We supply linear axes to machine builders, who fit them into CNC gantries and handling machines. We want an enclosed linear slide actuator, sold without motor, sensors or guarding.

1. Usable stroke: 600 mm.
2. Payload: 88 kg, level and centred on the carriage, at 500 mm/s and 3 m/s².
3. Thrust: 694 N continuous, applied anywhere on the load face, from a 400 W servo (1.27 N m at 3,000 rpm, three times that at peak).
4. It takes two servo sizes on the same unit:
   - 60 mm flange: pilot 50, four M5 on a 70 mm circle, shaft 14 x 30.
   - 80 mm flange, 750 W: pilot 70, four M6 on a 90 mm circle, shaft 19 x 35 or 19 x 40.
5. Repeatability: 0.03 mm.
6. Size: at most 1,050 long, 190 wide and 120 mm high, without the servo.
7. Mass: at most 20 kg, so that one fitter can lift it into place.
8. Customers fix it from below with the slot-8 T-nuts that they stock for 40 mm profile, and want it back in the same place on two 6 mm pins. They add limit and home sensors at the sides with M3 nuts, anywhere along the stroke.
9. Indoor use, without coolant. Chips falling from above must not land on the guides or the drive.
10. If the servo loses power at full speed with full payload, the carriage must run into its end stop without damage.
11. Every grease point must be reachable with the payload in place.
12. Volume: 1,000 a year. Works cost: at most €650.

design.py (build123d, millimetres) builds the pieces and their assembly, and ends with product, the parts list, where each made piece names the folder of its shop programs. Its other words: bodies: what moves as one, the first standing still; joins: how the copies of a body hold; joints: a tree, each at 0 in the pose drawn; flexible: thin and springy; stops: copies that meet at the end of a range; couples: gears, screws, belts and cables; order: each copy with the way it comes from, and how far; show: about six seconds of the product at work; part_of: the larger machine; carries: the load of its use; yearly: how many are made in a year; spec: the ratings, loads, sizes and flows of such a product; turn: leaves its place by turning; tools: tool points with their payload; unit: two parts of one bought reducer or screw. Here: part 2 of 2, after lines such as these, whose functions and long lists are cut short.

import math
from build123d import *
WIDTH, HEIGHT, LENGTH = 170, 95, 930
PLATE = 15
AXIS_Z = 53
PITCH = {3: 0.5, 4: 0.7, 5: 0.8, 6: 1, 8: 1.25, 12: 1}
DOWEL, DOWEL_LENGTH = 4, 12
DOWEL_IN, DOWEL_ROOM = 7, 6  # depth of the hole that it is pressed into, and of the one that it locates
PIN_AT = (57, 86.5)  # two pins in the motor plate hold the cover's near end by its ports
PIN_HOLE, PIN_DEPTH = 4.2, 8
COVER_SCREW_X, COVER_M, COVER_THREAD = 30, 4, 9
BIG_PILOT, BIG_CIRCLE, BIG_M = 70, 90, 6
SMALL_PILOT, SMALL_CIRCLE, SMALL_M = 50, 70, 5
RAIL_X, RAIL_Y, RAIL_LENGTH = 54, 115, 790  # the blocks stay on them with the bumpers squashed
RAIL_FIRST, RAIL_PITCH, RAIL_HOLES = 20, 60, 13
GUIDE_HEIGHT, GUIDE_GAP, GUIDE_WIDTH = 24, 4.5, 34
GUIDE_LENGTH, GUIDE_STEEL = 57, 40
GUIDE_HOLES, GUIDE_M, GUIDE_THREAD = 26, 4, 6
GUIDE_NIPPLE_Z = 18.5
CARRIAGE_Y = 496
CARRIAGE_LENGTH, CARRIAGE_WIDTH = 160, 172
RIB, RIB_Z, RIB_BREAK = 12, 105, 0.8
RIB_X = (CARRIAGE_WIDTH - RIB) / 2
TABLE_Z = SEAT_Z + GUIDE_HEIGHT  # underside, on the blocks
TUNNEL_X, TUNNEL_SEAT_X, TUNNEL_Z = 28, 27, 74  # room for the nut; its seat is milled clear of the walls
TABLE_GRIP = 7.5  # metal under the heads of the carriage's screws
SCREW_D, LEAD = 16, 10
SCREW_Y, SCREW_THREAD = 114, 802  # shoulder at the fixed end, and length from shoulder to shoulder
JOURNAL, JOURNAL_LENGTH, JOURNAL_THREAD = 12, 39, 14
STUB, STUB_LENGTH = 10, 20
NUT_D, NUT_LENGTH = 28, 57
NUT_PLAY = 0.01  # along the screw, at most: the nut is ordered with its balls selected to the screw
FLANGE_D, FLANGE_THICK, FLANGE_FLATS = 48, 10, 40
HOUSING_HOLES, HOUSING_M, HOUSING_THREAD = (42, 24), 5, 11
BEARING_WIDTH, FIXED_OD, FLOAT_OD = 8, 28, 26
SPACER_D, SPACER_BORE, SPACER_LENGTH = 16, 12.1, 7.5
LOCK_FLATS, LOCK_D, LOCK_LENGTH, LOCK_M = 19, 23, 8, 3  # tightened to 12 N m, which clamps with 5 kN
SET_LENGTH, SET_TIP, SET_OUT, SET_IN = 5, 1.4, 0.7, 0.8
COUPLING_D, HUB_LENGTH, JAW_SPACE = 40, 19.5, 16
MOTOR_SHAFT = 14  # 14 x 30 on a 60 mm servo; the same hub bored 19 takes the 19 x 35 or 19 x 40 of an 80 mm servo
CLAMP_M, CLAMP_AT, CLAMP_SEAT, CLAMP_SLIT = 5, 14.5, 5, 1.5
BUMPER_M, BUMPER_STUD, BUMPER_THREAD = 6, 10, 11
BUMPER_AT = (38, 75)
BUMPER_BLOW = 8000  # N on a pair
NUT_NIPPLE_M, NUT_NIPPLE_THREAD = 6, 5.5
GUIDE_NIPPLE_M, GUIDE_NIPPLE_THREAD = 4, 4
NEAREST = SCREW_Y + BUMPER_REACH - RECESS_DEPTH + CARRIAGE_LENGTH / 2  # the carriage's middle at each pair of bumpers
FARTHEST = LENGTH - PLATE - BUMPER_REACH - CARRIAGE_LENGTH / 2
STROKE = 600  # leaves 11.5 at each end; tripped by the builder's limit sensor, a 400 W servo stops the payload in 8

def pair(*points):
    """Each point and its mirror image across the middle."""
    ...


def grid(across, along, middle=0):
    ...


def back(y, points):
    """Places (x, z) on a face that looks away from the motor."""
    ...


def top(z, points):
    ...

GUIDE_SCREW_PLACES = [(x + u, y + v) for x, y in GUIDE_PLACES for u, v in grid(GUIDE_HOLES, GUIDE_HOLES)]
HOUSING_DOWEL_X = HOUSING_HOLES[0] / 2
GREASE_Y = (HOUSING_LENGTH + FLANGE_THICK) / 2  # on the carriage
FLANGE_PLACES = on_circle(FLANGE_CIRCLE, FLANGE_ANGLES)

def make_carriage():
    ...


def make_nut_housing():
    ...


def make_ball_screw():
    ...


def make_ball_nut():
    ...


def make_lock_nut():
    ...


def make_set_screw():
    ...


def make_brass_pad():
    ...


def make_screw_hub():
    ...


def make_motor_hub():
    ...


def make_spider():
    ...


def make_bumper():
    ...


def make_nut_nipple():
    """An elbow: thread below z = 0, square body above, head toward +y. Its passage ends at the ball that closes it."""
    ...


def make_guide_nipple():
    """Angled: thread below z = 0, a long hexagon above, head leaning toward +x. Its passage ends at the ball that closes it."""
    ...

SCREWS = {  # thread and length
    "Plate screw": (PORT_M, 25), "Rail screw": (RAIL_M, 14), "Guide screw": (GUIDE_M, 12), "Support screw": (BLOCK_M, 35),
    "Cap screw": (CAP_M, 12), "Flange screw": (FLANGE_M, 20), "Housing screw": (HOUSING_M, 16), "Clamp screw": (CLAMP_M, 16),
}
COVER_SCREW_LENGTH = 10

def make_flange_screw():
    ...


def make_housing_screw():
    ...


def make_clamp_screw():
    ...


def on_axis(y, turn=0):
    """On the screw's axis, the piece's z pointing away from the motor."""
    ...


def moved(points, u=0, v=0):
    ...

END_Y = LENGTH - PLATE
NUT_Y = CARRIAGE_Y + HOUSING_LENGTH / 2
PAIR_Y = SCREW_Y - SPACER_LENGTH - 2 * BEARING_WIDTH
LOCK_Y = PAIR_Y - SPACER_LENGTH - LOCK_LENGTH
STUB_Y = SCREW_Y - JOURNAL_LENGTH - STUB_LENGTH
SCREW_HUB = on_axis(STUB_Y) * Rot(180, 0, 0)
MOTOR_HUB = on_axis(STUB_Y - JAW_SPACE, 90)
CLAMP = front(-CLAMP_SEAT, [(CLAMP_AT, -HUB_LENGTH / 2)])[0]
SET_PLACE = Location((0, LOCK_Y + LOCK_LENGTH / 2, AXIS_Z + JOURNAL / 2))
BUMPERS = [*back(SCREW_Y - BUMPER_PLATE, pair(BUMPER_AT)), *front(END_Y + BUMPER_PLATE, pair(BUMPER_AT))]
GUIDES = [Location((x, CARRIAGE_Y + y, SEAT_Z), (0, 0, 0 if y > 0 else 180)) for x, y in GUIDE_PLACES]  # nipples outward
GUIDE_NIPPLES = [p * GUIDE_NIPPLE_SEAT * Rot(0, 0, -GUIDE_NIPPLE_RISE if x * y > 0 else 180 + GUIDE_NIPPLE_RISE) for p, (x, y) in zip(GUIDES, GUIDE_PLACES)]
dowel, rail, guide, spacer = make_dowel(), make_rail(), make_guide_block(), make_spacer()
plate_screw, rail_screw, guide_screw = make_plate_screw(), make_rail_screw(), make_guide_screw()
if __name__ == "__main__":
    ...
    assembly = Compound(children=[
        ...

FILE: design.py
        *[p * make_bumper() for p in BUMPERS],  # Bumper
        on_axis(SCREW_Y) * make_ball_screw(),  # Ball screw-1
        *[on_axis(y) * spacer for y in (SCREW_Y - SPACER_LENGTH, PAIR_Y - SPACER_LENGTH)],  # Spacer
        on_axis(LOCK_Y) * make_lock_nut(),  # Lock nut-1
        SET_PLACE * make_set_screw(),  # Set screw-1
        SET_PLACE * make_brass_pad(),  # Brass pad-1
        SCREW_HUB * make_screw_hub(),  # Screw hub-1
        on_axis(STUB_Y - JAW_SPACE / 2) * make_spider(),  # Spider-1
        MOTOR_HUB * make_motor_hub(),  # Motor hub-1
        *[hub * CLAMP * make_clamp_screw() for hub in (SCREW_HUB, MOTOR_HUB)],  # Clamp screw
        Location((0, CARRIAGE_Y, 0)) * make_carriage(),  # Carriage-1
        *[p * guide for p in GUIDES],  # Guide block
        *[p * make_guide_nipple() for p in GUIDE_NIPPLES],  # Guide nipple
        *[p * guide_screw for p in top(TABLE_Z + TABLE_GRIP, moved(GUIDE_SCREW_PLACES, v=CARRIAGE_Y))],  # Guide screw
        Location((0, NUT_Y, AXIS_Z), (90, 0, 180)) * make_ball_nut(),  # Ball nut-1
        Location((0, CARRIAGE_Y + GREASE_Y, AXIS_Z + FLANGE_FLATS / 2)) * make_nut_nipple(),  # Nut nipple-1
        Location((0, NUT_Y, AXIS_Z), (0, 0, 180)) * make_nut_housing(),  # Nut housing-1
        *[p * make_flange_screw() for p in back(NUT_Y + FLANGE_THICK, moved(FLANGE_PLACES, v=AXIS_Z))],  # Flange screw
        *[p * dowel for p in top(TUNNEL_Z - DOWEL_IN, pair((HOUSING_DOWEL_X, CARRIAGE_Y)))],  # Housing dowel
        *[p * make_housing_screw() for p in top(TUNNEL_Z + TABLE_GRIP, grid(*HOUSING_HOLES, CARRIAGE_Y))],  # Housing screw
    ])


def copies(name, last, first=1):
    return [f"{name}-{k}" for k in range(first, last + 1)]


def made(folder, material, finish):
    return {"folder": folder, "material": material, "finish": finish}


def bought(name, material, finish, grams, *threads):
    return {"bought": name, "material": material, "finish": finish, "grams": grams, **({"threads": list(threads)} if threads else {})}


def thread(male, d, start, end, pitch=None):
    return {"male": male, "d": d, "pitch": pitch or PITCH[d], "from": list(start), "to": list(end)}


def put(names, way, travel):
    return {"put": names, "from": way, "travel": travel}


ABOVE, NEAR, FAR = [0, 0, 1], [0, -1, 0], [0, 1, 0]
RAIL_SET = f"profile rail and carriage 15, low, {RAIL_LENGTH} long, 7.8 kN"
SCREW_SET = f"ball screw and nut 16 x 10, thread {SCREW_THREAD} long, 10.8 kN, selected balls, axial play {NUT_PLAY} at most"
FIXED_BEARING = "angular contact ball bearing 7001 AC DB P5, 12 x 28 x 8, shielded, matched back-to-back pair with light preload"
COUPLING = f"jaw coupling 40 x 55 with clamping hubs for bores to 20, bored {STUB} and {MOTOR_SHAFT}, 17 N m"
BUFFER = "polyurethane buffer with stud 20 x 20, M6 x 10, 90 Shore A"
BRASS_SET = "set screw with brass tip M3 x 5, socket 1.5"
CLAMP_THREAD = thread(False, CLAMP_M, (CLAMP_AT, CLAMP_SLIT / 2, -HUB_LENGTH / 2), (CLAMP_AT, COUPLING_D / 3, -HUB_LENGTH / 2))
PAYLOAD = 88
TORQUE, THRUST = 1.27, 694  # N m and N with a 400 W servo, which gives 500 mm/s at 3000 rpm and three times its torque at the peak
# That peak is the module's limit, to which the drive of a larger servo is set

product = {
    "name": "Semi-enclosed ball screw linear module, 170 wide, 600 stroke",
    "yearly": 1000,
    "pieces": {
        "Base": made("base", "aluminium 6063-T6", "anodised aluminium"),
        "Cover": made("cover", "aluminium 6063-T6", "anodised aluminium"),
        "Carriage": made("carriage", "aluminium 6063-T6", "anodised aluminium"),
        "Motor plate": made("motor_plate", "aluminium 6061-T6", "anodised aluminium"),
        "End plate": made("end_plate", "aluminium 6061-T6", "anodised aluminium"),
        "Bearing block": made("bearing_block", "aluminium 6061-T6", "anodised aluminium"),
        "Nut housing": made("nut_housing", "aluminium 6061-T6", "anodised aluminium"),
        "Bearing cap": made("bearing_cap", "free-cutting steel 11SMnPb30", "blackened steel"),
        "Spacer": made("spacer", "free-cutting steel 11SMnPb30", "blackened steel"),
        "Rail": bought(RAIL_SET, "bearing steel", "ground steel", 990),
        "Guide block": bought(RAIL_SET, "bearing steel", "ground steel", 150,
                              *[thread(False, GUIDE_M, (x, y, GUIDE_HEIGHT), (x, y, GUIDE_HEIGHT - GUIDE_THREAD)) for x, y in grid(GUIDE_HOLES, GUIDE_HOLES)],
                              thread(False, GUIDE_NIPPLE_M, (0, GUIDE_LENGTH / 2, GUIDE_NIPPLE_Z), (0, GUIDE_LENGTH / 2 - GUIDE_NIPPLE_THREAD - 1, GUIDE_NIPPLE_Z))),
        "Ball screw": bought(SCREW_SET, "bearing steel", "bright steel", 1206,
                             thread(True, SCREW_D, (0, 0, 0), (0, 0, SCREW_THREAD), LEAD),
                             thread(True, JOURNAL, (0, 0, -JOURNAL_LENGTH), (0, 0, JOURNAL_THREAD - JOURNAL_LENGTH))),
        "Ball nut": bought(SCREW_SET, "bearing steel", "grey steel", 241,
                           thread(False, SCREW_D, (0, 0, -FLANGE_THICK), (0, 0, NUT_LENGTH - FLANGE_THICK), LEAD),
                           thread(False, NUT_NIPPLE_M, (0, -FLANGE_FLATS / 2, -FLANGE_THICK / 2), (0, NUT_NIPPLE_THREAD + 2 - FLANGE_FLATS / 2, -FLANGE_THICK / 2))),
        "Fixed outer ring": bought(FIXED_BEARING, "bearing steel", "ground steel", 14),
        "Fixed inner ring": bought(FIXED_BEARING, "bearing steel", "ground steel", 7),
        "Floating outer ring": {"bought": "BEARING 6000"},
        "Floating inner ring": {"bought": "BEARING 6000"},
        "Circlip": {**bought("shaft circlip DIN 471 10 x 1, groove 9.6 x 1.1", "spring steel", "blackened spring steel", 0.4), "flexible": True},
        "Lock nut": bought("square bearing lock nut M12x1, 19 across flats", "steel", "blackened steel", 14,
                           thread(False, JOURNAL, (0, 0, 0), (0, 0, LOCK_LENGTH)),
                           thread(False, LOCK_M, (0, -LOCK_D / 2, LOCK_LENGTH / 2), (0, -JOURNAL / 2, LOCK_LENGTH / 2))),
        "Set screw": bought(BRASS_SET, "steel, 45H", "black steel", 0.15, thread(True, LOCK_M, (0, 0, SET_OUT), (0, 0, SET_LENGTH))),
        "Brass pad": bought(BRASS_SET, "brass", "brass", 0.02),
        "Screw hub": bought(COUPLING, "aluminium", "anodised aluminium", 66, CLAMP_THREAD),
        "Motor hub": bought(COUPLING, "aluminium", "anodised aluminium", 62, CLAMP_THREAD),
        "Spider": bought(COUPLING, "TPU", "#c0281e plastic", 10),
        "Bumper stud": bought(BUFFER, "zinc steel", "zinc steel", 6.2, thread(True, BUMPER_M, (0, 0, 0), (0, 0, -BUMPER_STUD))),
        "Bumper": bought(BUFFER, "polyurethane rubber", "black rubber", 6.9),
        "Nut nipple": bought("cone-head grease nipple DIN 71412 C M6, 90 degrees", "zinc steel", "zinc steel", 9, thread(True, NUT_NIPPLE_M, (0, 0, 0), (0, 0, -NUT_NIPPLE_THREAD))),
        "Guide nipple": bought("cone-head grease nipple M4, 45 degrees, long shank", "brass", "brass", 2.8, thread(True, GUIDE_NIPPLE_M, (0, 0, 0), (0, 0, -GUIDE_NIPPLE_THREAD))),
        **{name: {"bought": f"ISO4762 M{m}x{length}", "finish": "blackened steel"} for name, (m, length) in SCREWS.items()},
        "Cover screw": {"bought": f"ISO7380 M{COVER_M}x{COVER_SCREW_LENGTH}", "finish": "stainless steel"},
        **{name: {"bought": f"ISO2338 {DOWEL}x{DOWEL_LENGTH}"} for name in ("Plate dowel", "Cover pin", "Support dowel", "Housing dowel")},
    },
    "bodies": {
        "frame": ["Base-1"],
        "screw": ["Ball screw-1", *copies("Spacer", 2), *copies("Fixed inner ring", 2), "Floating inner ring-1", "Circlip-1", "Lock nut-1",
                  "Set screw-1", "Brass pad-1", "Screw hub-1", "Spider-1", "Motor hub-1", *copies("Clamp screw", 2)],
        "carriage": ["Carriage-1", *copies("Guide block", 4), *copies("Guide nipple", 4), *copies("Guide screw", 16), "Ball nut-1", "Nut nipple-1",
                     "Nut housing-1", *copies("Flange screw", 6), *copies("Housing dowel", 2), *copies("Housing screw", 4)],
    },
    "joins": [
        *[[pin, "Base-1", "press"] for pin in copies("Plate dowel", 4) + copies("Support dowel", 2)],
        *[[pin, "Motor plate-1", "press"] for pin in copies("Cover pin", 2)],
        *[[pin, "Nut housing-1", "press"] for pin in copies("Housing dowel", 2)],
        ["Screw hub-1", "Ball screw-1", "clamp"],
        ["Circlip-1", "Ball screw-1", "snap"],
    ],
    "joints": [
        {"name": "travel", "type": "slide", "on": "frame", "moves": "carriage", "at": [0, CARRIAGE_Y, TABLE_Z], "axis": [0, 1, 0],
         "range": [NEAREST - CARRIAGE_Y, FARTHEST - CARRIAGE_Y]},
        {"name": "screw", "type": "hinge", "on": "frame", "moves": "screw", "at": [0, PAIR_Y + BEARING_WIDTH, AXIS_Z], "axis": [0, 1, 0]},
    ],
    "couples": [{"follows": "screw", "drive": "travel", "ratio": -360 / LEAD, "between": ["Ball screw-1", "Ball nut-1"], "unit": True}],
    "stops": [
        {"joint": "travel", "at": NEAREST - CARRIAGE_Y, "between": ["Carriage-1", "Bumper-1"]},
        {"joint": "travel", "at": FARTHEST - CARRIAGE_Y, "between": ["Carriage-1", "Bumper-3"]},
    ],
    "part_of": "CNC gantry or handling machine",  # a bare axis: servo, encoder, brake, limit sensors and cables are the machine builder's
    "tools": [{"on": "Carriage-1", "at": [0, CARRIAGE_Y, RIB_Z], "payload_kg": PAYLOAD}],
    "carries": [{"on": ["Carriage-1"], "newtons": round(PAYLOAD * 9.81)}],
    "order": [
        {"put": ["Base-1"]},
        put(copies("Plate dowel", 2), NEAR, 20),
        put(copies("Plate dowel", 4, 3), FAR, 20),
        put(copies("Support dowel", 2), ABOVE, 60),
        put(copies("Rail", 2), ABOVE, 40),
        put(copies("Rail screw", 2 * RAIL_HOLES), ABOVE, 40),
        *[{"group": f"guide {k}", "steps": [{"put": [f"Guide block-{k}"]}, put([f"Guide nipple-{k}"], way, 20)]} for k, way in enumerate((NEAR, NEAR, FAR, FAR), 1)],
        *[put([f"@guide {k}"], FAR, 520) for k in range(1, 5)],
        {"group": "support", "steps": [
            {"put": ["Bearing block-1"]},
            put(["Fixed outer ring-2", "Fixed inner ring-2"], NEAR, 30),
            put(["Fixed outer ring-1", "Fixed inner ring-1"], NEAR, 30),
            put(["Bearing cap-1"], NEAR, 20),
            put(copies("Cap screw", 4), NEAR, 20),
            put(["Bumper stud-1", "Bumper-1"], FAR, 20),
            put(["Bumper stud-2", "Bumper-2"], FAR, 20),
        ]},
        {"group": "drive", "steps": [
            {"put": ["Ball screw-1", "Ball nut-1"]},
            put(["Nut nipple-1"], ABOVE, 20),
            put(["Nut housing-1"], NEAR, 490),
            put(copies("Flange screw", 6), FAR, 30),  # run in lightly, so that the nut can still shift on the housing
            put(copies("Housing dowel", 2), ABOVE, 20),
            put(["Spacer-1"], NEAR, 70),
            put(["@support"], NEAR, 80),
            put(["Spacer-2"], NEAR, 40),
            put(["Lock nut-1"], NEAR, 40),
            put(["Set screw-1", "Brass pad-1"], ABOVE, 20),
            put(["Screw hub-1", "Spider-1", "Motor hub-1"], NEAR, 30),
            put(["Clamp screw-1"], [0, 0, -1], 30),
            put(["Clamp screw-2"], [1, 0, 0], 30),
            put(["Floating outer ring-1", "Floating inner ring-1"], FAR, 20),
            put(["Circlip-1"], FAR, 10),
        ]},
        put(["@drive"], ABOVE, 70),
        put(copies("Support screw", 4), ABOVE, 80),
        put(["Carriage-1"], ABOVE, 40),
        put(copies("Guide screw", 16), ABOVE, 50),
        put(copies("Housing screw", 4), ABOVE, 50),  # drawn up lightly
        {"group": "far end", "steps": [
            {"put": ["End plate-1"]},
            put(["Bumper stud-3", "Bumper-3"], NEAR, 20),
            put(["Bumper stud-4", "Bumper-4"], NEAR, 20),
        ]},
        put(["@far end"], FAR, 40),
        put(copies("Plate screw", 8, 5), FAR, 40),
        # With the screw in both its bearings and the carriage at the motor end, the flange screws are tightened to 6 N m
        # by a 200 mm ball-end bit along the open channel, and then the housing screws, to 6 N m from above
        {"group": "motor end", "steps": [{"put": ["Motor plate-1"]}, put(copies("Cover pin", 2), FAR, 20)]},
        put(["@motor end"], NEAR, 30),
        put(copies("Plate screw", 4), NEAR, 40),
        {"put": ["Cover-1"], "turn": {"at": [0, PLATE + DOWEL / 2, PIN_AT[1]], "axis": [1, 0, 0], "angle": 1.5}, "path": [[0, PIN_DEPTH, 0], [0, 0, 40]]},
        put(copies("Cover screw", 2), ABOVE, 20),
    ],
    "show": [
        {"move": {"travel": (NEAREST + FARTHEST - STROKE) / 2 - CARRIAGE_Y}, "seconds": 1.5},
        {"move": {"travel": (NEAREST + FARTHEST + STROKE) / 2 - CARRIAGE_Y}, "seconds": 2.5},
        {"move": {"travel": 0}, "seconds": 2},
    ],
    "spec": {
        "size": [LENGTH, CARRIAGE_WIDTH, RIB_Z],
        "grams": 16000,
        "mates": [["Motor plate-1", f"PCD {BIG_CIRCLE}"], ["Motor plate-1", f"PCD {SMALL_CIRCLE}"]],
        # the motor is the customer's servo, on the coupling
        "work": [{"drive": "screw", "by": "motor", "out": "travel", "travel": STROKE, "newtons": THRUST, "rated": 1000 * TORQUE}],
        "loads": [{"on": "Carriage-1", "newtons": THRUST, "way": FAR, "at": [RIB_X, CARRIAGE_Y, RIB_Z]}, {"joint": "screw", "newton_metres": 3 * TORQUE},
                  {"on": "Bearing block-1", "newtons": BUMPER_BLOW, "way": NEAR, "at": [0, SCREW_Y, BUMPER_AT[1]]},
                  {"on": "End plate-1", "newtons": BUMPER_BLOW, "way": FAR, "at": [0, END_Y, BUMPER_AT[1]]}],
    },
}
